Hello,

We sell 48 V drives to builders of warehouse robots and small machine axes, and they keep asking for a motor to match. Please design an 80 mm AC servo motor with a holding brake and position feedback built in. It will be made under contract and sold under our name, about 10,000 a year. It is a middle-priced product: buyers compare prices, but a failed motor in a robot costs us the customer.

It should give 1 kW at 3,000 rpm (3.18 N m continuous), 9.54 N m for one second when pulling away, and reach 4,100 rpm at light load. The drive supplies 48 V DC and up to 30 A continuously, or 100 A for that second. Its brake output is 24 V, plus or minus 10 %, at most 1 A. Without current the brake must hold 4 N m; the drive does the stopping. The drive reads an absolute angle within one turn, 16 bits, over BiSS-C from 5 V.

The motor replaces others on existing machines. That means an 80 mm square flange, a 70 h7 pilot and four M6 socket-head bolts on a 90 mm circle, put in from the motor's side. The shaft is 19 h6 and stands out 35 mm, with a 6 mm key and an M6 thread in its end. It carries 335 N across its middle and 167 N along it, either way, and the bearings should last 20,000 hours.

Behind the flange there is 175 mm. Height over the cable outlets is at most 105 mm, not counting the leads, which leave toward the shaft end. Mass is at most 3.7 kg. The body is to be IP65 and the shaft exit IP54, in air up to 40 °C.

The maker is a mid-sized motor builder with machining, winding, pressing and painting. Its suppliers cover forgings, rubber, sheet metal, plastics, castings of all kinds, powder metal, profiles, springs, electronics and printed prototypes.

Regards

# The design

**What the numbers ask for**

- 1,000 W at 314 rad/s is 3.18 N m. Peak is three times that, for a second.
- The shaft's bearings sit with their middles 14 and 133.5 mm behind the flange. 335 N at 17.5 mm in front of it puts 335 × 151 / 119.5 = 423 N on the front bearing and 88 N on the rear one.
- At 48 V DC the drive can give 48 / √6 = 19.6 V per phase. This limits the winding's turns.
- M6 heads must pass along the body's corners.

**The main choices**

| Question | Chosen | Alternative | What decides |
|---|---|---|---|
| Poles on 12 teeth | 10 | 8 | Winding factor 0.933 against 0.866: 8 % more torque per ampere |
| Stator | 12 segments, wound open | One piece, needle-wound | Finished coils lie 0.5 mm apart; a needle for 1 mm wire needs a wider lane |
| Brake | Spring-applied | Permanent-magnet | Coil current ranges from 0.77 A (cold, 26.4 V) to about 0.41 A (150 °C, 21.6 V); a magnet brake must cancel its field across that range |
| Brake's place | Ahead of the rear bearing | Behind it | Behind it, another bearing wall is needed between stator and brake |
| Feedback | Magnet and field sensor | Optical disc | Lining dust can reach the encoder chamber through the brake's wire way |
| Housing | Extruded | Die-cast | 1° of draft over 125 mm is 2.2 mm, more than the 2 mm wall at the flats |

**Getting 3.18 N m out of 26.5 A**

Each tooth carries 15 turns of two 1.0 mm wires. Neighbouring teeth are in series and two such pairs in parallel, so 30 turns are in series per phase. The four wires give 3.14 mm² and run at 8.4 A/mm².

I estimate 7.9 V between lines per 1,000 rpm. That is √3 × 7.9 / 104.7 = 0.131 N m/A cold, or 3.5 N m at 26.5 A; warm magnets leave about 3.2. No-load speed is 48 / (√2 × 7.9) = 4,300 rpm. Peak torque needs about 90 A, since the iron saturates.

The rotor has two rows of ten magnets, 3° apart, which is half the 6° cogging period. A 0.2 mm glass-fibre band holds them. At 4,100 rpm each 5.3 g magnet pulls 19 N, or 6 MPa in the band. The running gap is 0.5 mm.

**Keeping the stator from turning when hot**

The stator is 0.09 mm larger than its 76 mm bore. Averaged round the housing, that is 70,000 × 0.09 / 76 = 83 MPa. The thin walls, 2 mm at the flats and 1.8 mm in the corners, see more, which must be worked out against the alloy's yield before release. Aluminium outgrows steel by about 0.0009 mm per kelvin here, so the grip is gone about 100 K above room temperature. A 3 mm dowel in a ridge, where the wall is 7 mm, then takes the peak torque: 9.54 / 0.038 = 251 N, or 36 MPa in shear. Retaining compound holds the stator lengthwise.

From the housing the torque goes to the flange through four M4 screws 41.7 mm from the axis, 57 N each, which friction carries.

**Ninety amperes past the brake**

Twelve coil ends are soldered to a star ring and three phase rings, stacked between tray and lid. Three tabs, 3.6 × 0.8 mm, run over a flat on the brake in a ribbed comb, 1.8 mm apart. At 90 A they heat by under 10 K in the second.

The power cores join the tabs under one hood, and the signal leads enter the encoder chamber under another. One hood would have to seal across the body's rear joint. Crimped hexagon ferrules between forks take the pull on each lead.

**A brake that opens when hot**

Six springs of 56 N press armature, disc and fixed plate together. Two faces at a mean radius of 22.7 mm with a friction value of 0.4 hold 2 × 0.4 × 336 × 0.0227 = 6.1 N m; 4 N m need only 0.27.

The gap is 0.15 mm. Spacers and disc are held to ±0.02 mm and the armature to ±0.01, so a new gap is 0.10 to 0.20 mm. I estimate that the hot coil on 21.6 V opens up to 0.21 mm. More gap would ask for a bigger coil.

**Shaft, bearings and seals**

The 6204 in front is fixed, and the 6202 behind floats with 60 N from a wave washer. The worst front load is 0.56 × 423 + 2 × (167 + 60) = 691 N. With a rating of 12.7 kN that gives about 35,000 h at 3,000 rpm. The output key sees 1,004 N at peak, 25 MPa on its side.

O-rings seal both spigots, foam the cover, and a lip seal the shaft. The corners are recessed so that 5.2 mm is free round each bolt's axis, against 5 mm for an M6 head.

**Materials and processes at 10,000 a year**

| Pieces | Material | Process | What it asks of the shape |
|---|---|---|---|
| Front and rear shield | A380 | Die-cast, turned | Draft, cored ridges, 0.6 mm stock |
| Housing | 6063-T6 | Extruded, bored, milled | One section along its length |
| Stator and rotor sheets | M400-50A | Stamped | One outline for all layers |
| End insulators, ring tray, lid | PPS-GF40 | Moulded | Class F heat, thin draughted walls |
| Slot liners, ring separators | PPSU film | Folded hot; die-cut | Even thickness |
| Phase and star rings | Copper | Stamped, tabs bent | Bend radius equal to thickness |
| Hoods, rear cover | PA6-GF30 | Moulded | Openings along the pull |
| Hood seals | FKM | Compression moulded | Gasket and grommet in one |
| Shaft | C45 | Turned, hardened, ground | Reliefs beside journals |
| Brake body | S235 | Turned, milled | Coil window open to one side |
| Armature, fixed plate | S235 | Stamped, ground, nickel-plated | Flat faces |
| Brake hub | Sintered steel | Pressed, bore ground | Splines along the press |
| Friction disc | Phenolic lining | Hot-pressed, faced | Pointed teeth |
| Magnet carrier | 6061-T6 | Turned | Round throughout |
| Magnetic shield | DC01 | Drawn | Shallow cup |

Bearings, magnets, winding wire, lip seal, O-rings, circlips, screws, keys and connectors are standard or bought to order. The encoder chamber may reach 115 °C, so its board and plugs are of 125 °C grades. NBR hardens in long service above about 100 °C, 15 K too little, so the hood seals and O-rings are of FKM. It costs more, but stands about 200 °C.

**Order of assembly and service**

1. Build the rotor, then slide the brake on its hub in the open, where the pointed teeth find each other. Fit the rear bearing and shield.
2. Wind and close the stator, and shrink the housing over it with the dowel leading. Splice the power lead while the bore is empty.
3. Stand the shaft on a post through the rear shield's 24 mm hole and lower the housing over the rotor. Press on the front bearing by its inner ring; the force passes neither brake nor rear bearing.
4. Fit magnet and board, store the electrical zero, close the cover, and press in the lip seal.

The lip seal and encoder can be reached later. Brake and winding need a press.

**Check against the brief**

| Target | Result | Verdict |
|---|---|---|
| 3.18 N m continuous, 40 °C air | About 3.2 N m at 26.5 A, within 30 A | To be tested hot |
| 9.54 N m for 1 s | About 90 A, within 100 A | To be tested |
| 4,100 rpm, light load | 4,300 rpm estimated without load | To be tested |
| Hold 4 N m | 6.1 N m at the lining's specified value | Met down to a friction value of 0.27 |
| Brake on 24 V ± 10 %, 1 A | 0.77 A at 20 °C and 26.4 V; opening when hot estimated | Current met; opening to be tested |
| 16 bits, BiSS-C, 5 V | Sent by the board | Resolution met; accuracy to be tested |
| Flange, pilot, bolts, shaft | 80 mm square; pilot 69.99 mm (h7: 69.97 to 70); 6.5 mm holes on 90 mm; shaft 18.99 mm (h6: 18.987 to 19), 35 mm out, 6 mm key, M6 | Met |
| Shaft loads, 20,000 h | 35,000 h fatigue life | Fatigue met; 20,000 h not shown, since ordinary grease and NBR bearing seals age early near 115 °C. Both bearings need hot-running grease and FKM seals, with the grease life worked out and tested |
| 175 mm, 105 mm, 3.7 kg | 157 mm, 94 mm, 3.3 kg | Met |
| IP65, IP54 | Seals at every opening; hood seals and O-rings stand 200 °C, against 115 °C in the encoder chamber | Both to be tested, also with aged rubber |
| Middle price | | Not costed; needs quotes at 10,000 a year |

Weak spots that stay open:

- A brake at the wide end of its tolerance has only about 0.01 mm left for wear, so it is for holding and not for repeated stops. Worn further, it may not open when hot: it needs spacers matched to disc and armature, or a bigger coil, before release.
- The braked shaft can still turn about 1° in its splines. The buyer must say whether that will do.
- At 3,000 rpm, 90 A would need about 23 V per phase, so full peak torque ends near 2,500 rpm. We have to ask up to what speed it is wanted.
- All leads leave toward the shaft end, as asked, but the signal leads do so 10.8 mm behind the power hood and must bend up over it, at a radius of less than 9 mm. That is too tight for a 6 mm lead: before release, the signal hood must be made higher, so that its leads pass straight over the power hood. The 105 mm leave room for that.

design.py (build123d, millimetres) builds the pieces and their assembly, and ends with product, the parts list, where each made piece names the folder of its shop programs. Its other words: bodies: what moves as one, the first standing still; joins: how the copies of a body hold; joints: a tree, each at 0 in the pose drawn; after: joints that move first; stops: copies that meet at the end of a range; springs: their two ends; cables: drawn only; order: each copy with the way it comes from, and how far; show: about six seconds of the product at work; stands: false if it is held, hung or bolted down; mounted: what a wall, door or bench holds; in_place: wound, tied or threaded where it sits; yearly: how many are made in a year; spec: the ratings, loads, sizes and flows of such a product; drives: what moves each axis; tools: tool points with their payload; tolerances: datums, sizes and fits that matter, by piece. Part 1 of 3:

FILE: design.py
"""AC servo motor: 80 mm frame, 1 kW at 3,000 rpm on 48 V, with a 24 V holding brake and a magnetic encoder."""
import math

from build123d import *


# Round pieces have z along the shaft, toward the rear, and y up. A size named *_AT is a distance behind the flange face.

# Frame
FRAME, BODY_L = 80, 157
FLAT_W, RECESS_R, RIDGE_R = 51, 9, 3  # the recessed corners leave room for M6 mounting bolts
TIE_A, TIE_B = 22, 35.4  # the shields' screws, along a flat and out from the axis
SPIGOT_PLAY, PILOT_PLAY, SEAT_PLAY = 0.06, 0.03, 0.01  # on diameter
LEAD, SEAM = 0.5, 0.4  # lead-in chamfers, and the one along the body's joint
STOCK, CAST_R = 0.6, 1  # machining stock and root radius of the castings
DRAFT_OUT, DRAFT_IN, DRAFT_BAY, DRAFT = 1.5, 3, 2.5, 1  # castings outside, inside and deep inside; mouldings and long walls
PITCH = {2.5: 0.45, 3: 0.5, 4: 0.7, 6: 1}
CLEAR = {2.5: 2.9, 3: 3.4, 4: 4.5}
DRILL_POINT = 140
CORD, GLAND_W, GLAND_DEPTH = 1.5, 2, 1.25  # O-rings and their grooves

# Front shield: 80 mm servo flange with a 70 h7 pilot and four holes for M6 on a 90 circle
FLANGE_T, FLANGE_R = 9, 10
PILOT_D, PILOT_H, PILOT_BORE = 69.99, 3, 65
MOUNT_PCD, MOUNT_D, EDGE_BREAK = 90, 6.5, 0.3
NOTCH_W, NOTCH_DEPTH = 8.5, 6
BOSS_D, BOSS_AT, WELL_AT = 52, -2, 4.5
RIBS, RIB_W, RIB_AT, RIB_ROOT = 8, 2.2, -1, 0.6
FRONT_WALL, FRONT_SPIGOT_L, FRONT_SPIGOT_BORE, FRONT_GLAND_AT = 3, 6, 71, 10.7
FRONT_HUB_D, FRONT_HUB_AT, WEB_BORE = 54, 24.8, 39
FLANGE_CORES = [(TIE_B, -TIE_A, 4.5), (37.4, -15.5, 2.6), (37.4, 15.5, 2.6), (31.6, -24.8, 2.6)]  # x, y, diameter
MOAT_D, MOAT_ROOT_D = 64, 67.6  # cored out behind the pilot
SEAL_D, SEAL_W = 42, 7  # lip seal 20 x 42 x 7
FRONT_BEARING, FRONT_BEARING_AT = (20, 47, 14, 28.6), 7  # 6204: bore, outside, width, inner ring
FRONT_SEAT_GRIP = 0.02  # N7, with retaining compound: the ring neither creeps when hot nor knocks on its circlip
BORE_CLIP_T, BORE_CLIP_GROOVE, BORE_CLIP_SLOT = 1.75, 49.5, 1.85  # DIN 472 47

# Housing
REAR_AT = 134
HOUSING_L = REAR_AT - FLANGE_T
STATOR_SEAT, REAR_BORE = 76, 75
LAND_BORE, LAND_AT, REAR_BORE_L = 71, 97, 9  # the wall stays thick under the power hood, for its blind threads
TIE_THREAD, FRONT_SCREW_L, REAR_SCREW_L = 12, 12, 25  # M4
CHANNEL_W, CHANNEL_R = 17.6, 37.1  # extruded into that wall, as a way for the phase tabs
PORT_W, PORT_L, PORT_R, PORT_AT, PORT_DEPTH = 16, 19.3, 2.5, 102, 6.5  # the power cores' way in
EARTH_X, EARTH_AT, EARTH_DEPTH, EARTH_TURN = 11, 111.2, 8, -45  # beside the port, clear of the phases
PIN_D, PIN_L, PIN_AT, PIN_ANGLE = 3, 8, 43, 240  # the stator's ISO 2338 dowel, in a ridge of the underside, where the wall is thick
PIN_HOLE, PIN_SPOT_D, PIN_TIP_R = 2.98, 5, STATOR_SEAT / 2 - 1  # it lies flush with its spot face
LABEL_W, LABEL_L, LABEL_AT, FILM_T = 13, 23, 10.5, 0.1
NAMEPLATE_W, NAMEPLATE_L, NAMEPLATE_AT = 30, 60, 28

# Rear shield; its z counts from the joint with the housing
REAR_L, REAR_NOTCH_Z, REAR_NOTCH_R, REAR_TIE_A = 19.3, 14.5, 4.1, 21
REAR_SPIGOT_L, REAR_SPIGOT_BORE, REAR_GLAND_Z, BRAKE_SEAT_Z = 8.5, 66.8, -4.5, -7
REAR_WALL_Z, REAR_WALL, REAR_HUB_D, REAR_HUB_Z, REAR_HOLE = 1, 3, 41, 9, 24
REAR_BEARING, REAR_BEARING_AT = (15, 35, 11, 21.4), 128  # 6202
WAVE_OD, WAVE_ID, WAVE_T, WAVE_H = 34.6, 29, 0.4, 1.7  # 60 N at this height
BEARING_GLAND_Z = -1.5  # an O-ring keeps the floating ring from creeping
POCKET_Z = REAR_BEARING_AT + REAR_BEARING[2] + WAVE_H - REAR_AT
CHAMBER_D, CHAMBER_SEAT_L = 70, 3
BAYS, BAY_R = [(37, 73), (73, 29)], 2  # the chamber's bays behind the flats keep the wall even
HOOD_LAND_W = 4.2  # ribs in the top bay, for the signal hood's blind threads
RIDGE_CORE_D, RIDGE_CORE_L = 3.9, 9
POST_D, POST_R, POST_Z, POST_START, POST_THREAD = 6, 22, 14, 30, 5.5  # the encoder board's three posts
PAD_D, PAD_THREAD = 6, 6  # the brake's three pads
WIRE_WAY_D, WIRE_WAY_R, WIRE_WAY_ANGLE = 8, 26.5, 68  # the brake's socket passes through it
BRAKE_SOCKET, BRAKE_SOCKET_Y, BRAKE_PLUG_OUT = (9, 5.6, 4.6), 25.5, 2.5  # on the chamber's floor
HOOD_SEAT, HOOD_SEAT_W = 39.4, 33  # milled flat under the signal hood
SIGNAL_PORT_W, SIGNAL_PORT_L, SIGNAL_PORT_Z = 17, 8, 7.5

# Rear cover and magnetic shield
COVER_T, COVER_SPIGOT_L, COVER_PLAY, COVER_SCREW, COVER_THREAD = 1.5, 3, 0.2, (21.6, 36), 7
COVER_GASKET_T, COVER_STOP_H, COVER_STOP_FROM = 1, 0.68, (20.6, 32.5)  # closed-cell foam; the screws draw the cover down on four stops
COVER_AT = REAR_AT + REAR_L + COVER_STOP_H
CUP_D, CUP_H, CUP_T, CUP_R, CUP_NOTCH_W, CUP_NOTCH_H, CUP_NOTCH_R = 66, 8, 0.6, 2.4, 18, 4, 2

# Outlet hoods; x across, y to the rear, z up from the face that they stand on
HOOD_W, HOOD_TOP_W, HOOD_SIDE_H, HOOD_WALL, HOOD_R = 31.4, 19, 7.3, 1.6, 1
HOOD_FOOT, HOOD_FOOT_H, HOOD_TAIL_H = 0.3, 2.4, 7.5
HOOD_SCREW_X, HOOD_POCKET_W, HOOD_POCKET_Z, HOOD_SCREW_L = 13, 5.2, 6, 10
HOOD_THREAD, HOOD_STOP_D = 4.7, 4.5  # a collar round each screw bears on metal and sets the gasket's squeeze
GASKET_T, GASKET_SQUEEZE, GASKET_WEB = 1.5, 0.33, 2.2
GROMMET_OUT, GROMMET_IN, GROMMET_SQUEEZE, GROMMET_GRIP = 1.5, 3, 0.35, 0.3
GROMMET_LEAN = 3  # of the flanks of grommet and window, along which the halves of the hood's mould shut
# Strain relief: a ferrule is crimped on each jacket, and lies in a pocket between two forks of the hood
FERRULE_L, FERRULE_WALL, FERRULE_R, FERRULE_PLAY, FORK_T, FORK_PLAY = 3, 0.6, 1.5, 0.5, 1.2, 0.2
FORK_Y = GROMMET_IN + FORK_PLAY
POCKET_Y, POCKET_L = FORK_Y + FORK_T, FERRULE_L + FERRULE_PLAY
JACKET_END, CAGE_L = POCKET_Y + (POCKET_L + FERRULE_L) / 2, POCKET_Y + POCKET_L + FORK_T
POWER_D, ENCODER_D, BRAKE_LEAD_D = 9, 6, 5.5
POWER_HOOD = dict(at=92.5, length=31, roof=21.5, height=14, screws=(7, 26), arch=(11.8, 5.8), lead_z=6.6, leads=[(0, POWER_D)])
SIGNAL_HOOD = dict(at=REAR_AT + 0.3, length=19, roof=12, height=12.4, screws=(5, 14.5), arch=(17, 4.4), lead_z=6, leads=[(-4, ENCODER_D), (4, BRAKE_LEAD_D)])

# Stator: twelve segments, each wound in the open with 15 turns of 2 x 1.0 mm, then closed to a ring and welded.
# They are connected U u v V W w u U V v w W (small letters the other way round), two parallel paths in star.
# Between lines 7.9 V per 1,000 rpm, 0.048 ohm and 0.22 mH; warm, it gives 3.2 N m at 26.5 A and 9.54 N m at 90 A
SLOTS, SHEET_T, SHEETS, STACK_AT = 12, 0.5, 108, 31
STACK_L = SHEETS * SHEET_T
STATOR_D, STATOR_BORE = STATOR_SEAT + 0.09, 44  # shrunk in over retaining compound; when the housing is hot, the pin takes the torque
TOOTH_W, SHOE_R, YOKE_R, SLOT_MOUTH, SLOT_CORNER = 6, 23, 33.5, 2.4, 0.5
JOINT_R, TONGUE_R, TONGUE_PLAY, WELD_RELIEF = 36.2, 0.7, 0.02, 0.4  # tongue and groove between segments
BACK_GROOVE_W, BACK_GROOVE_R = PIN_D + 0.1, 36.9  # the winding machine holds a segment by it; one takes the pin
PEG_R, PEG_HOLE, PEG_D, PEG_L = 34.6, 2, 1.9, 2.5
LINER_T, LINER_BEND, LINER_OVER, LINER_GAP = 0.3, 0.4, 1, 0.4  # film, folded hot
CAP_T, CAP_H, CAP_WALL, CAP_D, CAP_LIP_T, CAP_LIP_W, CAP_LIP_H, CAP_KEY_W, CAP_KEY_H = 1.6, 7, 1.5, 73.6, 1, 9, 5, 4, 2
COIL_FROM, COIL_TO, COIL_GAP, COIL_BEND = SHOE_R + LINER_T + 0.1, YOKE_R - LINER_T - 0.1, 0.5, 0.5  # 31 places for the 30 wires of a side
# Connection rings, shut in between tray and lid; each lug and each tab lies in a slot of its own
TRAY_AT = STACK_AT + STACK_L + CAP_H
TRAY_T, TRAY_D, TRAY_BORE, TRAY_WALL_BORE, TRAY_KEY_T, TRAY_PLAY = 1.2, 69, 44.4, 65.8, 1.1, 0.2
TRAY_R, TRAY_SINK_D, TRAY_RAMP, LUG_RIB_R = TRAY_T / 2, 55.4, 1, 0.4  # under the lugs the floor is sunk by the radius at the walls' roots
RING_D, RING_BORE, RING_T, SEPARATOR_T, SEPARATOR_LAP = 64, 56, 0.8, 0.5, 0.8
LUG_R, LUG_W, LUG_RIB_L, COIL_END_HOLE = 25.9, 4.8, 4.2, 2.2
TAB_W, TAB_R, TAB_BEND, TAB_END_AT, TAB_PITCH = 3.6, 33.5, 0.8, 120, 5.4
LID_T, SOLDER_ROOM, COMB_W, COMB_FLOOR, COMB_R = 1.2, 0.5, 16.8, 1.2, 35.6
RING_AT = [TRAY_AT + TRAY_T + k * (RING_T + SEPARATOR_T) for k in range(4)]
STAR_AT, PHASE_AT = RING_AT[0], [RING_AT[1], RING_AT[3], RING_AT[2]]
LID_AT = RING_AT[3] + RING_T + SOLDER_ROOM
# Each power core is crimped to its tab in a splice, under a shrunk cap
SPLICE_L, SPLICE_H, SPLICE_WALL, SLEEVE_AT, SLEEVE_L, SLEEVE_WALL = 4, 2.1, 0.4, 113.5, 7.5, 0.3

# Shaft: 19 h6 end with a DIN 6885 key and a DIN 332 centre, M6
SHAFT_D, SHAFT_OUT, SHAFT_CHAMFER, SHAFT_STEP_AT = 18.99, 35, 1, -3.5
CENTRE_D, CENTRE_BORE, CENTRE_L, END_THREAD = 10.5, 6.4, 5, 25
KEY_W, KEY_L, KEY_BACK, KEYWAY_W, KEYWAY_DEPTH, HUB_KEYWAY_DEPTH = 6, 22, 4, 5.97, 3.5, 2.8  # P9 keyways
COLLAR_D, CORE_SEAT_D, HUB_SEAT_D, SHAFT_END_AT = 26, 22.05, 17.98, 139.5
JOURNAL_FIT, RELIEF_W, RELIEF_DEPTH = 0.01, 1.3, 0.25  # k5 journals
CLIP_T, CLIP_SLOT, FRONT_CLIP_GROOVE, HUB_CLIP_GROOVE = 1.2, 1.3, 19, 17  # DIN 471 20 and 18
# Rotor: ten poles in two rows, half a cogging period apart
POLES, ROW_SKEW, CORE_D, CORE_BORE, SPACING_RIB_W, SPACING_RIB_H = 10, 3, 36.5, 22, 1, 0.6
CORE_KEY_W, CORE_KEY_H, CORE_KEYWAY_W, CORE_KEYWAY_DEPTH = 2.95, 1.2, 3, 1.5  # the poles lie half the skew off this key, and the rear pack is turned over
MAGNET_T, MAGNET_EDGE, MAGNET_END_PLAY, BOND, BAND_T = 3, 1.2, 0.3, 0.05, 0.2
STACKING_D, STACKING_R = 3.5, 14.4  # these holes lighten the core, and line its sheets up on the press
MAGNET_CROWN = CORE_D / 2 + BOND + MAGNET_T
BALANCE_D, BALANCE_T = 41, 3

# Brake: six springs of 56 N on two faces at a mean radius of 22.7. The lining is specified at a friction value of 0.4, which holds 6.1 N m;
# the rated 4 N m need 0.27. Hot and on 21.6 V, the coil opens it across a gap of up to 0.21
BRAKE_D, BRAKE_BORE, BRAKE_L, BRAKE_FLAT, AIR_GAP = 68, 20, 16, 31, 0.15  # the flat passes under the phase tabs
WINDOW_ID, WINDOW_OD, WINDOW_DEPTH, POTTING, COIL_LEAD_HOLE = 41, 54, 12, 0.2, 4
BRAKE_SCREW_R, PLATE_SCREW_START, PAD_START, PLATE_THREAD = 30, 30, 10, 7
ARMATURE_T, ARMATURE_BORE, ARMATURE_RECESS_D, ARMATURE_RECESS = 3.8, 26.4, 33.4, 2  # the hub reaches through the disc into this recess
PLATE_T, PLATE_BORE, GUIDE_W, COUNTERSINK_D = 2.8, 40, 6.2, 6.8
DISC_D, DISC_T, DISC_BOSS_D, DISC_BOSS_L, SPACER_D, SPACER_BORE = 53, 4, 38, 1.5, 6, 3.2
SPRINGS, SPRING_R, SPRING_POCKET, SPRING_D, SPRING_WIRE, SPRING_COILS, SPRING_L, SPRING_FREE = 6, 16.5, 6, 5.5, 1, 8, 12, 16
HUB_AT, HUB_L, HUB_BORE, HUB_KEY_L = 92.5, 16, 18, 14
SPLINES, SPLINE_START, SPLINE_ROOT, SPLINE_TIP, SPLINE_W, SPLINE_PLAY = 12, 15, 28, 32, 3.6, 0.12
HUB_POINT_R, HUB_POINT_D, DISC_POINT_R, DISC_POINT_D = 16.5, 8.1, 13.8, 6.7  # a 90 degree cone in each gap points the teeth of hub and disc
SPACER_L = DISC_T + ARMATURE_T + AIR_GAP
FACED_BAND, GROUND_BAND = 0.02, 0.01  # plus or minus, on the three lengths that set the air gap
BRAKE_AT = REAR_AT + BRAKE_SEAT_Z - BRAKE_L
ARMATURE_AT = BRAKE_AT - AIR_GAP - ARMATURE_T
PLATE_AT = BRAKE_AT - SPACER_L - PLATE_T
WINDOW_R = (WINDOW_ID + WINDOW_OD) / 4

# Encoder
CARRIER_D, CARRIER_L, CARRIER_PILOT, CARRIER_PILOT_L, CARRIER_THREAD = 14, 6, 9, 4, 7
SENSE_D, SENSE_T, CARRIER_HEAD_BORE = 8, 2.5, 6
BOARD_D, BOARD_T, BOARD_HOLE, BOARD_AT = 51, 1.6, 2.7, REAR_AT + POST_Z
SOCKET_W, SOCKET_L, SOCKET_H, SOCKET_Y, SOCKET_PITCH = 11.4, 5.6, 4, 21, 1.27
SOCKET_AT = BOARD_AT + BOARD_T + SOCKET_H / 2
PLUG_W, PLUG_H, PLUG_OUT = 9, 3.4, 2.4


def polar(r, angle):
    return r * math.cos(math.radians(angle)), r * math.sin(math.radians(angle))


def spaced(r, count, start=0):
    return [polar(r, start + k * 360 / count) for k in range(count)]


def lean(depth, angle):
    return depth * math.tan(math.radians(angle))


MOUNT_HOLES = spaced(MOUNT_PCD / 2, 4, 45)
FRONT_SCREWS = [(-TIE_A, TIE_B), (-TIE_B, -TIE_A), (TIE_A, -TIE_B), (TIE_B, TIE_A)]
QUARTERS = [(1, 1), (-1, 1), (-1, -1), (1, -1)]
REAR_SCREWS = [(i * TIE_B, j * REAR_TIE_A) for i, j in QUARTERS]
COVER_SCREWS = [(i * COVER_SCREW[0], j * COVER_SCREW[1]) for i, j in QUARTERS]
POSTS = spaced(POST_R, 3, POST_START)
PADS = spaced(BRAKE_SCREW_R, 3, PAD_START)
PLATE_SCREWS = spaced(BRAKE_SCREW_R, 3, PLATE_SCREW_START)
SPRING_SEATS = spaced(SPRING_R, SPRINGS)
WIRE_WAY, COIL_LEADS = polar(WIRE_WAY_R, WIRE_WAY_ANGLE), polar(WINDOW_R, WIRE_WAY_ANGLE)
HUB_GAP_START = SPLINE_START - 180 / SPLINES
KEYWAYS = [(KEY_BACK + KEY_L / 2 - SHAFT_OUT, KEY_L, SHAFT_D), (HUB_AT + HUB_L / 2, HUB_KEY_L, HUB_SEAT_D)]  # middle, length, on diameter


def hood_screws(hood):
    return [(side * HOOD_SCREW_X, y) for y in hood["screws"] for side in (-1, 1)]


def drill_depth(size, thread):
    """Depth at full diameter of the tap drill under a blind thread."""
    return thread + 2 * PITCH[size]


# Turned contours as (radius, z), each in the order in which it is cut
FRONT_GROOVE_AT = FRONT_BEARING_AT + FRONT_BEARING[2]
FRONT_SPIGOT_R, REAR_SPIGOT_R = (STATOR_SEAT - SPIGOT_PLAY) / 2, (REAR_BORE - SPIGOT_PLAY) / 2
FRONT_SEAT_R, REAR_SEAT_R = (FRONT_BEARING[1] - FRONT_SEAT_GRIP) / 2, (REAR_BEARING[1] + 2 * SEAT_PLAY) / 2
FRONT_END = FLANGE_T + FRONT_SPIGOT_L
SWING = 55  # clears the corners of the frame
PILOT_CUT = [(PILOT_D / 2 - LEAD, -PILOT_H), (PILOT_D / 2, LEAD - PILOT_H), (PILOT_D / 2, 0), (SWING, 0)]
SEAL_CUT = [(SEAL_D / 2 + LEAD, BOSS_AT), (SEAL_D / 2, BOSS_AT + LEAD), (SEAL_D / 2, BOSS_AT + SEAL_W), (WEB_BORE / 2 - 1, BOSS_AT + SEAL_W)]
FRONT_SPIGOT_CUT = [(FRONT_SPIGOT_R - LEAD, FRONT_END), (FRONT_SPIGOT_R, FRONT_END - LEAD), (FRONT_SPIGOT_R, FLANGE_T), (SWING, FLANGE_T)]
FRONT_SEAT_CUT = [(FRONT_SEAT_R + LEAD, FRONT_HUB_AT), (FRONT_SEAT_R, FRONT_HUB_AT - LEAD), (FRONT_SEAT_R, FRONT_BEARING_AT), (WEB_BORE / 2, FRONT_BEARING_AT), (WEB_BORE / 2, BOSS_AT + SEAL_W - 1)]
STATOR_STOP = STACK_AT + STACK_L - FLANGE_T
HOUSING_CUT = [(STATOR_SEAT / 2 + LEAD, 0), (STATOR_SEAT / 2, 2 * LEAD), (STATOR_SEAT / 2, STATOR_STOP), (REAR_BORE / 2, STATOR_STOP), (REAR_BORE / 2, LAND_AT - FLANGE_T),
               (LAND_BORE / 2, LAND_AT - FLANGE_T)]
HOUSING_REAR_CUT = [(REAR_BORE / 2 + LEAD, HOUSING_L), (REAR_BORE / 2, HOUSING_L - 2 * LEAD), (REAR_BORE / 2, HOUSING_L - REAR_BORE_L), (LAND_BORE / 2, HOUSING_L - REAR_BORE_L)]
REAR_SPIGOT_CUT = [(REAR_SPIGOT_R - LEAD, -REAR_SPIGOT_L), (REAR_SPIGOT_R, LEAD - REAR_SPIGOT_L), (REAR_SPIGOT_R, 0), (SWING, 0)]
REGISTER_R = (BRAKE_D + SPIGOT_PLAY) / 2
REAR_SEAT_CUT = [(REGISTER_R + LEAD, -REAR_SPIGOT_L), (REGISTER_R, LEAD - REAR_SPIGOT_L), (REGISTER_R, BRAKE_SEAT_Z), (REAR_SEAT_R + LEAD, BRAKE_SEAT_Z),
                 (REAR_SEAT_R, BRAKE_SEAT_Z + LEAD), (REAR_SEAT_R, POCKET_Z), (REAR_HOLE / 2, POCKET_Z), (REAR_HOLE / 2, REAR_HUB_Z + 1)]
CHAMBER_CUT = [(CHAMBER_D / 2 + 0.3, REAR_L), (CHAMBER_D / 2, REAR_L - 0.3), (CHAMBER_D / 2, REAR_L - CHAMBER_SEAT_L), (CHAMBER_D / 2 - 1, REAR_L - CHAMBER_SEAT_L - 1)]
FRONT_JOURNAL_R, REAR_JOURNAL_R = (FRONT_BEARING[0] + JOURNAL_FIT) / 2, (REAR_BEARING[0] + JOURNAL_FIT) / 2
COLLAR_END_AT = STACK_AT - BALANCE_T
SHAFT_FRONT_CUT = [(SHAFT_D / 2 - SHAFT_CHAMFER, -SHAFT_OUT), (SHAFT_D / 2, SHAFT_CHAMFER - SHAFT_OUT), (SHAFT_D / 2, SHAFT_STEP_AT), (FRONT_JOURNAL_R, SHAFT_STEP_AT + 2 * LEAD),
                   (FRONT_JOURNAL_R, FRONT_GROOVE_AT), (COLLAR_D / 2, FRONT_GROOVE_AT)]
SHAFT_REAR_CUT = [(REAR_JOURNAL_R - LEAD, SHAFT_END_AT), (REAR_JOURNAL_R, SHAFT_END_AT - LEAD), (REAR_JOURNAL_R, REAR_BEARING_AT), (HUB_SEAT_D / 2 - 0.3, REAR_BEARING_AT),
                  (HUB_SEAT_D / 2, REAR_BEARING_AT - 0.3), (HUB_SEAT_D / 2, HUB_AT), (CORE_SEAT_D / 2 - LEAD, HUB_AT), (CORE_SEAT_D / 2, HUB_AT - 2 * LEAD), (CORE_SEAT_D / 2, COLLAR_END_AT),
                  (COLLAR_D / 2, COLLAR_END_AT)]
HUB_LEAD_CUT = [(SPLINE_TIP / 2 - LEAD, HUB_L), (SPLINE_TIP / 2 + 2 * LEAD, HUB_L - 3 * LEAD)]
ARMATURE_CUT = [(ARMATURE_RECESS_D / 2, -0.1), (ARMATURE_RECESS_D / 2, ARMATURE_RECESS), (ARMATURE_BORE / 2 - 0.5, ARMATURE_RECESS)]
# Grooves as (root diameter, front edge, width): two circlips, two grinding reliefs
SHAFT_GROOVES = [(FRONT_CLIP_GROOVE, FRONT_BEARING_AT - CLIP_SLOT, CLIP_SLOT), (FRONT_BEARING[0] - 2 * RELIEF_DEPTH, FRONT_GROOVE_AT - RELIEF_W, RELIEF_W),
                 (HUB_CLIP_GROOVE, HUB_AT + HUB_L, CLIP_SLOT), (REAR_BEARING[0] - 2 * RELIEF_DEPTH, REAR_BEARING_AT, RELIEF_W)]


def figure(points, plane=Plane.XZ):
    """A closed outline; a third number rounds that corner."""
    with BuildSketch(plane) as sketch:
        Polygon(*[p[:2] for p in points], align=None)
        for x, y, *radius in points:
            if radius:
                fillet(sketch.vertices().sort_by_distance((x, y, 0))[0], radius[0])
    return sketch.sketch


def band(r0, r1, z0, z1):
    """The section of a ring or groove."""
    return figure([(r0, z0), (r1, z0), (r1, z1), (r0, z1)])


def inside(contour):
    """The section of what a boring tool takes away."""
    return figure([*contour, (0, contour[-1][1]), (0, contour[0][1])])


def outside(contour):
    """The section of what a turning tool takes away."""
    return figure([*contour, (contour[-1][0], contour[0][1])])


def tapped_hole(size, thread):
    """A blind thread from z = 0 down, with the tap drill's end under it."""
    core, deep = (size - PITCH[size]) / 2, drill_depth(size, thread)
    with BuildPart() as hole:
        revolve(figure([(0, 0), (size / 2, 0), (size / 2, -thread), (core, -thread), (core, -deep), (0, -deep - lean(core, 90 - DRILL_POINT / 2))]), Axis.Z)
    return hole.part


def from_front(z):
    """A face that looks toward the shaft end, with x kept."""
    return Plane((0, 0, z), x_dir=(1, 0, 0), z_dir=(0, 0, -1))


def flipped(points):
    return [(x, -y) for x, y in points]


def frame_section(z=0):
    with BuildSketch(Plane.XY.offset(z)) as section:
        Rectangle(FRAME, FRAME)
        with GridLocations(FLAT_W + FRAME, FLAT_W + FRAME, 2, 2):
            RectangleRounded(FRAME, FRAME, RECESS_R, mode=Mode.SUBTRACT)
        fillet([v for v in section.vertices() if max(abs(v.X), abs(v.Y)) > FRAME / 2 - 0.01], RIDGE_R)
    return section.sketch


def rear_notches(z):
    """The corners in which the rear shield's screws are sunk."""
    with BuildSketch(Plane.XY.offset(z)) as notches:
        with GridLocations(2 * (TIE_B - REAR_NOTCH_R) + FLAT_W, 2 * (REAR_TIE_A - REAR_NOTCH_R) + FLAT_W, 2, 2):
            RectangleRounded(FLAT_W, FLAT_W, REAR_NOTCH_R)
    return notches.sketch


# ---------------------------------------------------------------- frame


def front_shield_casting():
    """Parted at the back of the flange."""
    parting, floor = FLANGE_T + STOCK, WELL_AT + FRONT_WALL
    pilot, spigot, hub = PILOT_D / 2 + STOCK / 2, FRONT_SPIGOT_R + STOCK / 2, FRONT_HUB_D / 2
    seal, seat, web = SEAL_D / 2 - STOCK / 2, FRONT_SEAT_R - STOCK / 2, WEB_BORE / 2 - STOCK
    seal_floor, seat_floor = BOSS_AT + SEAL_W - STOCK, FRONT_BEARING_AT + STOCK
    with BuildPart() as casting:
        with BuildSketch(Plane.XY.offset(parting)):
            RectangleRounded(FRAME, FRAME, FLANGE_R)
        extrude(amount=-FLANGE_T - 2 * STOCK, taper=DRAFT_OUT)
        Cylinder(pilot, FRAME, mode=Mode.SUBTRACT)
        revolve(figure([
            (seal, BOSS_AT), (BOSS_D / 2, BOSS_AT, 0.3), (BOSS_D / 2 + lean(WELL_AT - BOSS_AT, DRAFT_IN), WELL_AT, CAST_R),
            (PILOT_BORE / 2 - lean(WELL_AT + PILOT_H, DRAFT_IN), WELL_AT, CAST_R), (PILOT_BORE / 2, -PILOT_H, 0.3), (pilot, -PILOT_H), (pilot + lean(PILOT_H, DRAFT_IN), 0),
            (spigot + lean(FRONT_SPIGOT_L, DRAFT_IN), FLANGE_T), (spigot, FRONT_END), (FRONT_SPIGOT_BORE / 2, FRONT_END),
            (FRONT_SPIGOT_BORE / 2 - lean(FRONT_END - WELL_AT, DRAFT_IN), WELL_AT, 0.5), (MOAT_ROOT_D / 2, WELL_AT, 0.5), (MOAT_D / 2, floor, CAST_R),
            (hub + lean(FRONT_HUB_AT - floor, DRAFT_IN), floor, CAST_R), (hub, FRONT_HUB_AT),
            (seat, FRONT_HUB_AT), (seat - lean(FRONT_HUB_AT - seat_floor, 2.2), seat_floor, CAST_R), (web + 0.2, seat_floor), (web, seal_floor),
            (seal - lean(SEAL_W, DRAFT_IN), seal_floor, CAST_R)]), Axis.Z)
        with BuildSketch(Plane.XY.offset(WELL_AT + 1)):
            with PolarLocations((BOSS_D + PILOT_BORE) / 4, RIBS):
                Rectangle((PILOT_BORE - BOSS_D) / 2 + 2, RIB_W + 2 * lean(WELL_AT + 1 - RIB_AT, DRAFT_IN))
        extrude(amount=RIB_AT - WELL_AT - 1, taper=DRAFT_IN)
        flanks = [f for f in casting.faces() if BOSS_D / 2 < abs(f.normal_at().cross(f.center()).Z) < PILOT_BORE / 2 and f.center().Z < WELL_AT - 1]
        fillet([e for f in flanks for e in f.edges() if e.center().Z > RIB_AT + 0.1], RIB_ROOT)
        with BuildSketch(Plane.XY.offset(-STOCK)):  # notches for the screws, open to the edge
            with PolarLocations(0, 4):
                with Locations((TIE_B + NOTCH_W / 2, TIE_A)):
                    SlotCenterToCenter(NOTCH_W, NOTCH_W)
        extrude(amount=NOTCH_DEPTH + STOCK, taper=DRAFT_IN, mode=Mode.SUBTRACT)
        with BuildSketch(Plane.XY.offset(-STOCK)):  # cored leads of the mounting holes
            with Locations(*MOUNT_HOLES):
                Circle(MOUNT_D / 2 - STOCK / 2)
        extrude(amount=FLANGE_T + 2 * STOCK, taper=DRAFT_IN, mode=Mode.SUBTRACT)
        with BuildSketch(Plane.XY.offset(parting)):  # cored out under the housing's ridges
            with PolarLocations(0, 4):
                for x, y, d in FLANGE_CORES:
                    with Locations((x, y)):
                        Circle(d / 2)
        extrude(amount=FRONT_WALL - parting, taper=DRAFT_IN, mode=Mode.SUBTRACT)
    return casting.part


def make_front_shield():
    with BuildPart() as shield:
        add(front_shield_casting())
        for section in (outside(PILOT_CUT), inside(SEAL_CUT), outside(FRONT_SPIGOT_CUT), inside(FRONT_SEAT_CUT)):
            revolve(section, Axis.Z, mode=Mode.SUBTRACT)
        revolve(band(STATOR_SEAT / 2 - GLAND_DEPTH, SWING, FRONT_GLAND_AT, FRONT_GLAND_AT + GLAND_W), Axis.Z, mode=Mode.SUBTRACT)
        revolve(band(0, BORE_CLIP_GROOVE / 2, FRONT_GROOVE_AT, FRONT_GROOVE_AT + BORE_CLIP_SLOT), Axis.Z, mode=Mode.SUBTRACT)
        for face in (from_front(0), Plane.XY.offset(FLANGE_T)):
            with Locations(face), Locations(*MOUNT_HOLES):
                CounterSinkHole(MOUNT_D / 2, MOUNT_D / 2 + EDGE_BREAK, counter_sink_angle=90)
        with Locations(*FRONT_SCREWS):
            Hole(CLEAR[4] / 2)
    return shield.part


def extrusion_section():
    with BuildSketch() as section:
        add(frame_section())
        with BuildSketch(mode=Mode.SUBTRACT) as bore:
            Rectangle(CHANNEL_W, FRAME, align=(Align.CENTER, Align.MIN))
            Circle(CHANNEL_R, mode=Mode.INTERSECT)
            Circle(LAND_BORE / 2)
            fillet([v for v in bore.vertices() if abs(abs(v.X) - CHANNEL_W / 2) < 0.01], LEAD)
    return section.sketch


def make_housing():
    top = Plane((0, FRAME / 2, -FLANGE_T), x_dir=(-1, 0, 0), z_dir=(0, 1, 0))  # its y is the distance behind the flange face
    spot_face = Plane((0, 0, PIN_AT - FLANGE_T), z_dir=(*polar(1, PIN_ANGLE), 0)).offset(PIN_TIP_R + PIN_L)
    with BuildPart() as housing:
        extrude(extrusion_section(), HOUSING_L)
        chamfer(housing.faces().sort_by(Axis.Z)[-1].outer_wire().edges(), SEAM)
        for contour in (HOUSING_CUT, HOUSING_REAR_CUT):
            revolve(inside(contour), Axis.Z, mode=Mode.SUBTRACT)
        with Locations(from_front(0)), Locations(*flipped(FRONT_SCREWS)):
            add(tapped_hole(4, TIE_THREAD), mode=Mode.SUBTRACT)
        with Locations(*[(x, y, HOUSING_L) for x, y in REAR_SCREWS]):
            add(tapped_hole(4, TIE_THREAD), mode=Mode.SUBTRACT)
        with BuildSketch(top):
            with Locations((0, PORT_AT + PORT_L / 2)):
                RectangleRounded(PORT_W, PORT_L, PORT_R)
            with Locations((EARTH_X, EARTH_AT)):
                Circle(3 / 2)
        extrude(amount=-EARTH_DEPTH, mode=Mode.SUBTRACT)
        with Locations(spot_face):
            Cylinder(PIN_SPOT_D / 2, PIN_L, align=(Align.CENTER, Align.CENTER, Align.MIN), mode=Mode.SUBTRACT)
            CounterSinkHole(PIN_HOLE / 2, PIN_HOLE / 2 + EDGE_BREAK, PIN_L, counter_sink_angle=90)
        with Locations(top), Locations(*[(x, POWER_HOOD["at"] + y) for x, y in hood_screws(POWER_HOOD)]):
            add(tapped_hole(2.5, HOOD_THREAD), mode=Mode.SUBTRACT)
    return housing.part


def rear_shield_casting():
    """Parted at the face that meets the housing."""
    end, back, nose = REAR_L + STOCK, REAR_WALL_Z + REAR_WALL, BRAKE_SEAT_Z - STOCK
    spigot, hub, chamber = REAR_SPIGOT_R + STOCK / 2, REAR_HUB_D / 2, CHAMBER_D / 2 - STOCK / 2
    seat, hole, floor = REAR_SEAT_R - STOCK / 2, REAR_HOLE / 2 - STOCK, POCKET_Z - STOCK
    with BuildPart() as casting:
        extrude(frame_section(-STOCK), REAR_L + 2 * STOCK, taper=DRAFT)
        extrude(rear_notches(end), REAR_NOTCH_Z - end, taper=DRAFT_IN, mode=Mode.SUBTRACT)
        Cylinder(CHAMBER_D / 2 + 1, FRAME, mode=Mode.SUBTRACT)
        revolve(figure([
            (seat, nose), (hub, nose), (hub + lean(REAR_WALL_Z - nose, DRAFT_IN), REAR_WALL_Z, CAST_R),
            (REAR_SPIGOT_BORE / 2 - lean(REAR_WALL_Z + REAR_SPIGOT_L, DRAFT_IN), REAR_WALL_Z, CAST_R), (REAR_SPIGOT_BORE / 2, -REAR_SPIGOT_L), (spigot, -REAR_SPIGOT_L),
            (spigot + lean(REAR_SPIGOT_L, DRAFT_IN), 0), (CHAMBER_D / 2 + 2, end), (chamber, end), (chamber - lean(end - back, DRAFT_IN), back, CAST_R),
            (hub + lean(REAR_HUB_Z - back, DRAFT_IN), back, CAST_R), (hub, REAR_HUB_Z, CAST_R), (hole, REAR_HUB_Z), (hole + 0.2, floor),
            (seat - lean(floor - nose, DRAFT_IN), floor, CAST_R)]), Axis.Z)
        for size in BAYS:
            with BuildPart(mode=Mode.SUBTRACT) as bay:
                with BuildSketch(Plane.XY.offset(end)):
                    RectangleRounded(*size, BAY_R)
                extrude(amount=back - end, taper=DRAFT_BAY)
                fillet(bay.edges().group_by(Axis.Z)[0], CAST_R)
                Cylinder(POST_R + POST_D / 2, FRAME, mode=Mode.SUBTRACT)
                with BuildSketch(Plane.XY.offset(end)):
                    with Locations((-HOOD_SCREW_X, FRAME / 2), (HOOD_SCREW_X, FRAME / 2)):
                        Rectangle(HOOD_LAND_W, FRAME / 3)
                extrude(amount=back - end, taper=-DRAFT_BAY, mode=Mode.SUBTRACT)
        with BuildSketch(Plane.XY.offset(-STOCK)):  # cored out from the joint, in line with the screws
            with Locations(*COVER_SCREWS, *REAR_SCREWS):
                Circle(RIDGE_CORE_D / 2)
        extrude(amount=RIDGE_CORE_L, taper=DRAFT_IN, mode=Mode.SUBTRACT)
        with BuildSketch(Plane.XY.offset(REAR_WALL_Z + 1)):  # pads for the brake, run into the spigot
            with PolarLocations(BRAKE_SCREW_R + 1, 3, PAD_START):
                SlotCenterToCenter(2, PAD_D + 2 * lean(REAR_WALL_Z - nose, DRAFT_IN))
        extrude(amount=nose - REAR_WALL_Z - 1, taper=DRAFT_IN)
        with BuildSketch(Plane.XY.offset(back - 1)):
            with Locations(*POSTS):
                Circle(POST_D / 2 + lean(POST_Z - back, DRAFT_IN))
        extrude(amount=POST_Z + STOCK - back + 1, taper=DRAFT_IN)
        with BuildSketch(Plane.XY.offset(end)):  # cored leads of the screw holes
            with Locations(*REAR_SCREWS):
                Circle(CLEAR[4] / 2)
        extrude(amount=RIDGE_CORE_L + 1 - end, taper=DRAFT_IN, mode=Mode.SUBTRACT)
    return casting.part


def make_rear_shield():
    seat = Plane((0, HOOD_SEAT, 0), x_dir=(-1, 0, 0), z_dir=(0, 1, 0))
    with BuildPart() as shield:
        add(rear_shield_casting())
        for section in (outside(REAR_SPIGOT_CUT), inside(REAR_SEAT_CUT), inside(CHAMBER_CUT), band(0, SWING, REAR_L, REAR_L + 1), band(0, POST_R + POST_D, POST_Z, REAR_L)):
            revolve(section, Axis.Z, mode=Mode.SUBTRACT)
        revolve(band(REAR_BORE / 2 - GLAND_DEPTH, SWING, REAR_GLAND_Z, REAR_GLAND_Z + GLAND_W), Axis.Z, mode=Mode.SUBTRACT)
        revolve(band(0, REAR_BEARING[1] / 2 + GLAND_DEPTH, BEARING_GLAND_Z, BEARING_GLAND_Z + GLAND_W), Axis.Z, mode=Mode.SUBTRACT)
        with Locations(*REAR_SCREWS):
            Hole(CLEAR[4] / 2)
        with Locations(WIRE_WAY):
            Hole(WIRE_WAY_D / 2)
        with Locations(*[(x, y, REAR_L) for x, y in COVER_SCREWS]):
            add(tapped_hole(3, COVER_THREAD), mode=Mode.SUBTRACT)
        with Locations(*[(x, y, POST_Z) for x, y in POSTS]):
            add(tapped_hole(2.5, POST_THREAD), mode=Mode.SUBTRACT)
        with Locations(from_front(BRAKE_SEAT_Z)), Locations(*flipped(PADS)):
            add(tapped_hole(3, PAD_THREAD), mode=Mode.SUBTRACT)
        with BuildSketch(seat):
            Rectangle(HOOD_SEAT_W, FRAME)
        extrude(amount=1, mode=Mode.SUBTRACT)
        with BuildSketch(seat):
            with Locations((0, SIGNAL_PORT_Z + SIGNAL_PORT_L / 2)):
                RectangleRounded(SIGNAL_PORT_W, SIGNAL_PORT_L, PORT_R)
        extrude(amount=-PORT_DEPTH, mode=Mode.SUBTRACT)
        with Locations(seat), Locations(*[(x, SIGNAL_HOOD["at"] - REAR_AT + y) for x, y in hood_screws(SIGNAL_HOOD)]):
            add(tapped_hole(2.5, HOOD_THREAD), mode=Mode.SUBTRACT)
    return shield.part


def cover_section():
    with BuildSketch() as section:
        add(frame_section())
        offset(amount=-lean(REAR_L + STOCK, DRAFT))
        add(rear_notches(0), mode=Mode.SUBTRACT)
    return section.sketch


def cover_stops(play=0):
    """The corners in which the cover bears on metal."""
    with BuildSketch() as stops:
        with GridLocations(*[2 * (v - play) + FLAT_W for v in COVER_STOP_FROM], 2, 2):
            Rectangle(FLAT_W, FLAT_W)
    return stops.sketch


def make_cover_gasket():
    with BuildPart() as gasket:
        with BuildSketch():
            add(cover_section())
            Circle(CHAMBER_D / 2, mode=Mode.SUBTRACT)
            for size in BAYS:
                RectangleRounded(*size, BAY_R, mode=Mode.SUBTRACT)
            add(cover_stops(COVER_PLAY), mode=Mode.SUBTRACT)
            with Locations(*COVER_SCREWS):
                Circle(CLEAR[3] / 2, mode=Mode.SUBTRACT)
        extrude(amount=COVER_GASKET_T)
    return gasket.part


def make_rear_cover():
    spigot, crown = (CHAMBER_D - COVER_PLAY) / 2, BODY_L - COVER_AT
    socket = CUP_D / 2 + BOND
    with BuildPart() as cover:
        extrude(cover_section(), COVER_T)
        with BuildSketch():
            add(cover_section())
            add(cover_stops(), mode=Mode.INTERSECT)
        extrude(amount=-COVER_STOP_H)
        revolve(figure([(0, -COVER_SPIGOT_L), (spigot - LEAD, -COVER_SPIGOT_L), (spigot, LEAD - COVER_SPIGOT_L), (spigot, COVER_T), (spigot - lean(crown - COVER_T, 5), crown, 1.5), (0, crown)]), Axis.Z)
        revolve(figure([(0, -COVER_SPIGOT_L), (socket + lean(crown, DRAFT), -COVER_SPIGOT_L), (socket, crown - COVER_T, 1.5), (0, crown - COVER_T)]), Axis.Z, mode=Mode.SUBTRACT)
        with Locations(*COVER_SCREWS):
            Hole(CLEAR[3] / 2)
    return cover.part


def cup_section(r, z, bend):
    return figure([(0, z), (r, z, bend), (r, -CUP_H), (0, -CUP_H)])


def make_magnetic_shield():
    with BuildPart() as cup:
        revolve(cup_section(CUP_D / 2, 0, CUP_R + CUP_T), Axis.Z)
        revolve(cup_section(CUP_D / 2 - CUP_T, -CUP_T, CUP_R), Axis.Z, mode=Mode.SUBTRACT)
        with BuildSketch(Plane.XZ):  # a notch for the encoder wires, whichever way round the cup is laid in
            with Locations((0, -CUP_H)):
                RectangleRounded(CUP_NOTCH_W, 2 * CUP_NOTCH_H, CUP_NOTCH_R)
        extrude(amount=CUP_D, both=True, mode=Mode.SUBTRACT)
    return cup.part


# ---------------------------------------------------------------- outlets

HOOD_BASE = GASKET_T - GASKET_SQUEEZE


def hood_body(hood, wall=0):
    """The hood's outside, or with a wall the room under it."""
    length, height = hood["length"], hood["height"]
    side = math.atan2(height - HOOD_SIDE_H, (HOOD_W - HOOD_TOP_W) / 2)
    tail = math.atan2(height - HOOD_TAIL_H, length - hood["roof"])
    top, edge, ridge = height - wall, HOOD_TOP_W / 2 - wall * math.tan(side / 2), hood["roof"] - wall * math.tan(tail / 2)
    with BuildPart() as body:
        with BuildSketch(Plane.XY.offset(HOOD_BASE)):
            with Locations((0, length / 2)):
                RectangleRounded(HOOD_W - 2 * wall, length - 2 * HOOD_FOOT - 2 * wall, HOOD_R)
        extrude(amount=height, taper=DRAFT)
        extrude(figure([(-edge - top / math.tan(side), 0), (edge + top / math.tan(side), 0), (edge, top, 0.6), (-edge, top, 0.6)]), length, both=True, mode=Mode.INTERSECT)
        extrude(figure([(ridge - 1 / math.tan(tail), top + 1), (ridge + top / math.tan(tail), 0), (2 * length, height + 1)], Plane.YZ), HOOD_W, both=True, mode=Mode.SUBTRACT)
    return body.part


def hood_pockets(hood, z, grow=0):
    with BuildSketch(Plane.XY.offset(z)) as pockets:
        with Locations(*[(x + math.copysign(HOOD_POCKET_W / 2, x), y) for x, y in hood_screws(hood)]):
            SlotCenterToCenter(HOOD_POCKET_W, HOOD_POCKET_W + 2 * grow)
    return pockets.sketch


def hood_room(hood):
    """The room under a hood, less the bosses round its screws and the cage that holds grommet and ferrules."""
    with BuildPart() as room:
        add(hood_body(hood, HOOD_WALL))
        with BuildSketch():
            Rectangle(hood["arch"][0] + 2 * (HOOD_WALL - GROMMET_SQUEEZE), 2 * CAGE_L)
        extrude(amount=hood["height"], taper=-DRAFT, mode=Mode.SUBTRACT)
        extrude(hood_pockets(hood, HOOD_BASE, HOOD_WALL - 0.2), hood["height"], taper=-DRAFT, mode=Mode.SUBTRACT)
    return room.part


def arch(hood, y, x, width, radius, draft):
    """An opening round the leads, from the face that the hood stands on."""
    half, top, foot = width / 2, hood["lead_z"] + radius, lean(hood["lead_z"], draft)
    return figure([(x - half - foot, 0), (x + half + foot, 0), (x + half - foot, top, radius - 0.2), (x + foot - half, top, radius - 0.2)], Plane.XZ.offset(-y))


def grommet_section(hood, y, squeeze=0):
    width, radius = hood["arch"]
    return arch(hood, y, 0, width - 2 * squeeze, radius - squeeze, GROMMET_LEAN)


def lead_ways(hood):
    """The grommet's seat, the ferrules' pocket, whose cheeks keep them from turning, and the slots of the forks."""
    left, right = min(x - d / 2 for x, d in hood["leads"]), max(x + d / 2 for x, d in hood["leads"])
    with BuildPart() as ways:
        extrude(grommet_section(hood, FORK_Y, GROMMET_SQUEEZE), 2 * FORK_Y)
        with BuildSketch():
            Rectangle(HOOD_W, 2 * FORK_Y)
        extrude(amount=hood["height"], taper=DRAFT, mode=Mode.INTERSECT)
        with BuildSketch():
            with Locations(((left + right) / 2, POCKET_Y + POCKET_L / 2)):
                Rectangle(right - left + 2 * FERRULE_WALL + FERRULE_PLAY, POCKET_L)
        extrude(amount=hood["height"] - HOOD_WALL, taper=DRAFT)
        for x, d in hood["leads"]:
            extrude(arch(hood, CAGE_L + 1, x, d + FORK_PLAY, (d + FORK_PLAY) / 2, DRAFT), CAGE_L)
    return ways.part

def outlet_hood(hood):
    with BuildPart() as shell:
        add(hood_body(hood))
        with BuildSketch(Plane.XY.offset(HOOD_BASE)):
            with Locations((0, hood["length"] / 2)):
                RectangleRounded(HOOD_W + 2 * HOOD_FOOT, hood["length"], HOOD_R + HOOD_FOOT)
        extrude(amount=HOOD_FOOT_H - HOOD_BASE, taper=DRAFT)
        add(hood_room(hood), mode=Mode.SUBTRACT)
        extrude(hood_pockets(hood, HOOD_POCKET_Z), hood["height"], taper=-DRAFT, mode=Mode.SUBTRACT)
        add(lead_ways(hood), mode=Mode.SUBTRACT)
        with Locations(*hood_screws(hood)):
            Cylinder(HOOD_STOP_D / 2, HOOD_BASE, align=(Align.CENTER, Align.CENTER, Align.MIN))
            Hole(CLEAR[2.5] / 2)
    return shell.part


def outlet_seal(hood, earth=False):
    """Gasket and grommet in one; the hood's screws squeeze both."""
    length = hood["length"]
    with BuildPart() as seal:
        with BuildSketch():
            with Locations((0, length / 2)):
                RectangleRounded(HOOD_W + 2 * HOOD_FOOT, length, HOOD_R + HOOD_FOOT)
            with Locations((0, (POCKET_Y + length - GASKET_WEB) / 2)):
                RectangleRounded(SIGNAL_PORT_W, length - GASKET_WEB - POCKET_Y, HOOD_R, mode=Mode.SUBTRACT)
            if earth:  # a bay for the lug
                with Locations(Pos(EARTH_X, EARTH_AT - hood["at"]) * Rot(0, 0, EARTH_TURN) * Pos(0, -EYE_D / 2)):
                    SlotCenterToCenter(EYE_D, EYE_D + LEAD, rotation=90, mode=Mode.SUBTRACT)
            with Locations(*hood_screws(hood)):
                Circle((HOOD_STOP_D + SPIGOT_PLAY) / 2, mode=Mode.SUBTRACT)
        extrude(amount=GASKET_T)
        extrude(grommet_section(hood, GROMMET_IN), GROMMET_IN + GROMMET_OUT)
        with BuildSketch(Plane.XZ):
            for x, d in hood["leads"]:
                with Locations((x, hood["lead_z"])):
                    Circle((d - GROMMET_GRIP) / 2)
        extrude(amount=GROMMET_IN, both=True, mode=Mode.SUBTRACT)
    return seal.part


def make_power_hood():
    return outlet_hood(POWER_HOOD)


def make_signal_hood():
    return outlet_hood(SIGNAL_HOOD)


def make_power_seal():
    return outlet_seal(POWER_HOOD, earth=True)


def make_signal_seal():
    return outlet_seal(SIGNAL_HOOD)


# ---------------------------------------------------------------- stator

HALF_SLOT = 180 / SLOTS


def slot_edge(u, gap):
    """Across a tooth, at that distance out along it: where a thing ends that leaves this gap to its neighbour."""
    return lean(u, HALF_SLOT) - gap / 2 / polar(1, HALF_SLOT)[0]


def make_stator_sheet():
    """One tooth along x, with its twelfth of the yoke."""
    half = [(STATOR_BORE / 2 - 2, slot_edge(STATOR_BORE / 2 - 2, SLOT_MOUTH)), (SHOE_R, slot_edge(SHOE_R, SLOT_MOUTH), SHEET_T / 2), (SHOE_R, TOOTH_W / 2, SLOT_CORNER),
            (YOKE_R, TOOTH_W / 2, SLOT_CORNER), (YOKE_R, slot_edge(YOKE_R, 0)), polar(STATOR_D, HALF_SLOT)]
    with BuildPart() as sheet:
        with BuildSketch():
            add(figure([*[(u, -v, *corner) for u, v, *corner in half], *half[::-1]], Plane.XY))
            Circle(STATOR_D / 2, mode=Mode.INTERSECT)
            Circle(STATOR_BORE / 2, mode=Mode.SUBTRACT)
            with Locations(polar(JOINT_R, HALF_SLOT)):
                Circle(TONGUE_R)
            with Locations(polar(JOINT_R, -HALF_SLOT)):
                Circle(TONGUE_R + TONGUE_PLAY, mode=Mode.SUBTRACT)
            with Locations(polar(STATOR_D / 2, -HALF_SLOT), polar(STATOR_D / 2, HALF_SLOT)):  # the joints' seams lie in these
                Circle(WELD_RELIEF, mode=Mode.SUBTRACT)
            with Locations((BACK_GROOVE_R + BACK_GROOVE_W / 2, 0)):
                RectangleRounded(BACK_GROOVE_W, BACK_GROOVE_W, SHEET_T / 2, mode=Mode.SUBTRACT)
            with Locations((PEG_R, 0)):
                Circle(PEG_HOLE / 2, mode=Mode.SUBTRACT)
        extrude(amount=SHEET_T)
    return sheet.part


def make_end_insulator():
    """One for each end of a segment."""
    width = 2 * slot_edge(YOKE_R, COIL_GAP)
    with BuildPart() as cap:
        with BuildSketch():
            with Locations((YOKE_R, 0)):
                Rectangle(CAP_D, width, align=(Align.MIN, Align.CENTER))
            Circle(CAP_D / 2, mode=Mode.INTERSECT)
        extrude(amount=CAP_T)
        with BuildSketch(Plane.XY.offset(CAP_T)):  # outer wall
            with Locations((YOKE_R + CAP_WALL / 2, 0)):
                Rectangle(CAP_WALL, width)
        extrude(amount=CAP_H - CAP_T, taper=DRAFT)
        extrude(figure([(-TOOTH_W / 2, 0), (TOOTH_W / 2, 0), (TOOTH_W / 2, CAP_T, COIL_BEND), (-TOOTH_W / 2, CAP_T, COIL_BEND)], Plane.YZ.offset(SHOE_R - 0.5)), YOKE_R - SHOE_R + 1)
        with BuildSketch():  # inner lip, which keeps the turns out of the bore
            with Locations((SHOE_R - CAP_LIP_T / 2, 0)):
                Rectangle(CAP_LIP_T, CAP_LIP_W)
        extrude(amount=CAP_LIP_H, taper=DRAFT / 2)
        with BuildSketch(Plane.XY.offset(CAP_H - CAP_KEY_H)):  # a notch that clocks the ring tray
            with Locations((YOKE_R + 1, 0)):
                Rectangle(CAP_KEY_W, CAP_KEY_W)
        extrude(amount=CAP_KEY_H, taper=-DRAFT, mode=Mode.SUBTRACT)
        with BuildSketch():
            with Locations((PEG_R, 0)):
                Circle(PEG_D / 2)
        extrude(amount=-PEG_L, taper=DRAFT)
    return cap.part


def liner_wall(inset):
    """From the lip on the shoe, along the flank, to the lip on the yoke."""
    flank, bend = TOOTH_W / 2 + inset, LINER_BEND + LINER_T - inset
    shoe, yoke = [(u, slot_edge(u, LINER_GAP)) for u in (SHOE_R, YOKE_R)]
    return [(shoe[0] + inset, shoe[1]), (shoe[0] + inset + lean(shoe[1] - flank, DRAFT), flank, bend), (yoke[0] - inset - lean(yoke[1] - flank, DRAFT), flank, bend), (yoke[0] - inset, yoke[1])]


def make_slot_liner():
    """Lies on one flank of a tooth; turned end for end, it fits the other."""
    with BuildPart() as liner:
        extrude(figure(liner_wall(0) + liner_wall(LINER_T)[::-1], Plane.XY), STACK_L / 2 + LINER_OVER, both=True)
    return liner.part


def coil_build(u):
    """How thick the turns lie on the tooth's flank at that radius."""
    return slot_edge(u, COIL_GAP) - TOOTH_W / 2 - LINER_T


def make_coil():
    """The turns are drawn as one bundle"""
    width, length = TOOTH_W + 2 * LINER_T, STACK_L + 2 * CAP_T
    with BuildPart() as coil:
        for u in (COIL_FROM, COIL_TO):
            with BuildSketch(Plane.YZ.offset(u)):
                RectangleRounded(width + 2 * coil_build(u), length + 2 * coil_build(u), coil_build(u) + COIL_BEND)
        loft()
        with BuildSketch(Plane.YZ):
            RectangleRounded(width, length, COIL_BEND)
        extrude(amount=YOKE_R, mode=Mode.SUBTRACT)
    return coil.part


def comb_block(floor):
    """Reaches out from there to over the three phase tabs, at the top of the motor."""
    return figure([(-COMB_W / 2, floor), (COMB_W / 2, floor), (COMB_W / 2, COMB_R), (-COMB_W / 2, COMB_R)], Plane.XY)


def tab_slots(floor):
    with BuildSketch() as slots:
        with Locations((0, floor)), GridLocations(TAB_PITCH, 0, 3, 1):
            Rectangle(TAB_W + TRAY_PLAY, COMB_W, align=(Align.CENTER, Align.MIN))
    return slots.sketch


def tray_section():
    with BuildSketch() as section:
        Circle(TRAY_D / 2)
        add(comb_block(RING_D / 2))
        Circle(TRAY_BORE / 2, mode=Mode.SUBTRACT)
    return section.sketch


def make_ring_tray():
    top, bore, sink, ramp = LID_AT - TRAY_AT, TRAY_BORE / 2, TRAY_SINK_D / 2, TRAY_SINK_D / 2 + TRAY_RAMP
    floor, shift = TRAY_T - TRAY_R, TRAY_T / 4
    with BuildPart() as tray:
        extrude(tray_section(), TRAY_T)
        with BuildSketch(Plane.XY.offset(TRAY_T)):  # outer wall
            add(tray_section())
            Circle(TRAY_WALL_BORE / 2, mode=Mode.SUBTRACT)
        extrude(amount=top - TRAY_T, taper=DRAFT)
        fillet([e for e in tray.edges().filter_by(GeomType.CIRCLE) if abs(e.radius - TRAY_WALL_BORE / 2) < 0.01], TRAY_R)
        with BuildPart(mode=Mode.SUBTRACT) as slots:
            with BuildSketch(Plane.XY.offset(TRAY_T)):
                add(tab_slots(RING_BORE / 2))
            extrude(amount=top, taper=-DRAFT)
            fillet(slots.edges().group_by(Axis.Z)[0].filter_by(Axis.Y), TRAY_R)
        revolve(figure([(0, -TRAY_R), (sink + shift, -TRAY_R), (ramp + shift, 0), (0, 0)]), Axis.Z)  # the sunk floor
        revolve(figure([(0, floor), (sink, floor), (ramp, TRAY_T), (0, TRAY_T)]), Axis.Z, mode=Mode.SUBTRACT)
        with BuildSketch():  # inner wall
            Circle(bore + TRAY_T)
        extrude(amount=top, taper=DRAFT)
        with BuildSketch(Plane.XY.offset(floor)):  # a rib on each side of each lug
            with PolarLocations(bore + LUG_RIB_L / 2 + 0.3, SLOTS), GridLocations(0, LUG_W + TRAY_PLAY + TRAY_T, 1, 2):
                RectangleRounded(LUG_RIB_L, TRAY_T, LUG_RIB_R)
        extrude(amount=top - floor, taper=DRAFT)
        middles = [(e, math.hypot((e @ 0.5).X, (e @ 0.5).Y), e @ 0.5) for e in tray.edges()]
        roots = [e for e, r, p in middles if abs(p.Z - floor) < 0.01 and bore + TRAY_R < r < sink - TRAY_R]
        corners = [e for e, r, p in middles if TRAY_T < p.Z < top - TRAY_T and r < bore + TRAY_T and abs(p.Y) > 0.01]
        fillet(roots + corners, TRAY_R)
        revolve(figure([(0, -TRAY_R), (bore, -TRAY_R), (bore + lean(top + TRAY_R, DRAFT), top), (0, top)]), Axis.Z, mode=Mode.SUBTRACT)
        fillet(tray.edges().group_by(Axis.Z)[0].sort_by(SortBy.RADIUS)[0], TRAY_R + TRAY_T)
        with BuildSketch():
            with PolarLocations(TRAY_D / 2 - TRAY_KEY_T / 2 - 0.1, 3, 90):
                Rectangle(TRAY_KEY_T, CAP_KEY_W - 0.1)
        extrude(amount=TRAY_PLAY - CAP_KEY_H, taper=DRAFT)
        with PolarLocations(LUG_R, SLOTS):
            Hole(COIL_END_HOLE / 2 + TRAY_PLAY)
    return tray.part


def ring_section(lugs):
    """A connection ring, with an eye for a coil end over each of those teeth."""
    with BuildSketch() as ring:
        Circle(RING_D / 2)
        Circle(RING_BORE / 2, mode=Mode.SUBTRACT)
        for angle in lugs:
            with PolarLocations((LUG_R + RING_BORE / 2 + 1) / 2, 1, angle):
                SlotCenterToCenter(RING_BORE / 2 + 1 - LUG_R, LUG_W)
        fillet([v for v in ring.vertices() if abs(math.hypot(v.X, v.Y) - RING_BORE / 2) < 0.01 and abs(v.Y) + abs(v.X - RING_BORE / 2) > 0.01], RING_T)
        with Locations(*[polar(LUG_R, angle) for angle in lugs]):
            Circle(COIL_END_HOLE / 2, mode=Mode.SUBTRACT)
    return ring.sketch


def tab_offset(phase):
    return (phase - 1) * TAB_PITCH


def phase_lugs(phase):
    """From the tab's side, the teeth on which that phase's two paths begin; each ends on the tooth before."""
    return [(phase - 1) * 4 * HALF_SLOT + side for side in (0, 180)]


def phase_ring(phase):
    """Its tab lies along x; the ring is turned a quarter when it is laid in."""
    high, root = TAB_END_AT - PHASE_AT[phase], (RING_D + RING_BORE) / 4
    tab = [(root, 0), (TAB_R + RING_T, 0, TAB_BEND + RING_T), (TAB_R + RING_T, high), (TAB_R, high), (TAB_R, RING_T, TAB_BEND), (root, RING_T)]
    with BuildPart() as ring:
        extrude(ring_section(phase_lugs(phase)), RING_T)
        extrude(figure(tab, Plane.XZ.offset(-tab_offset(phase))), TAB_W / 2, both=True)
    return ring.part


def make_phase_ring_u():
    return phase_ring(0)


def make_phase_ring_v():
    return phase_ring(1)


def make_phase_ring_w():
    return phase_ring(2)
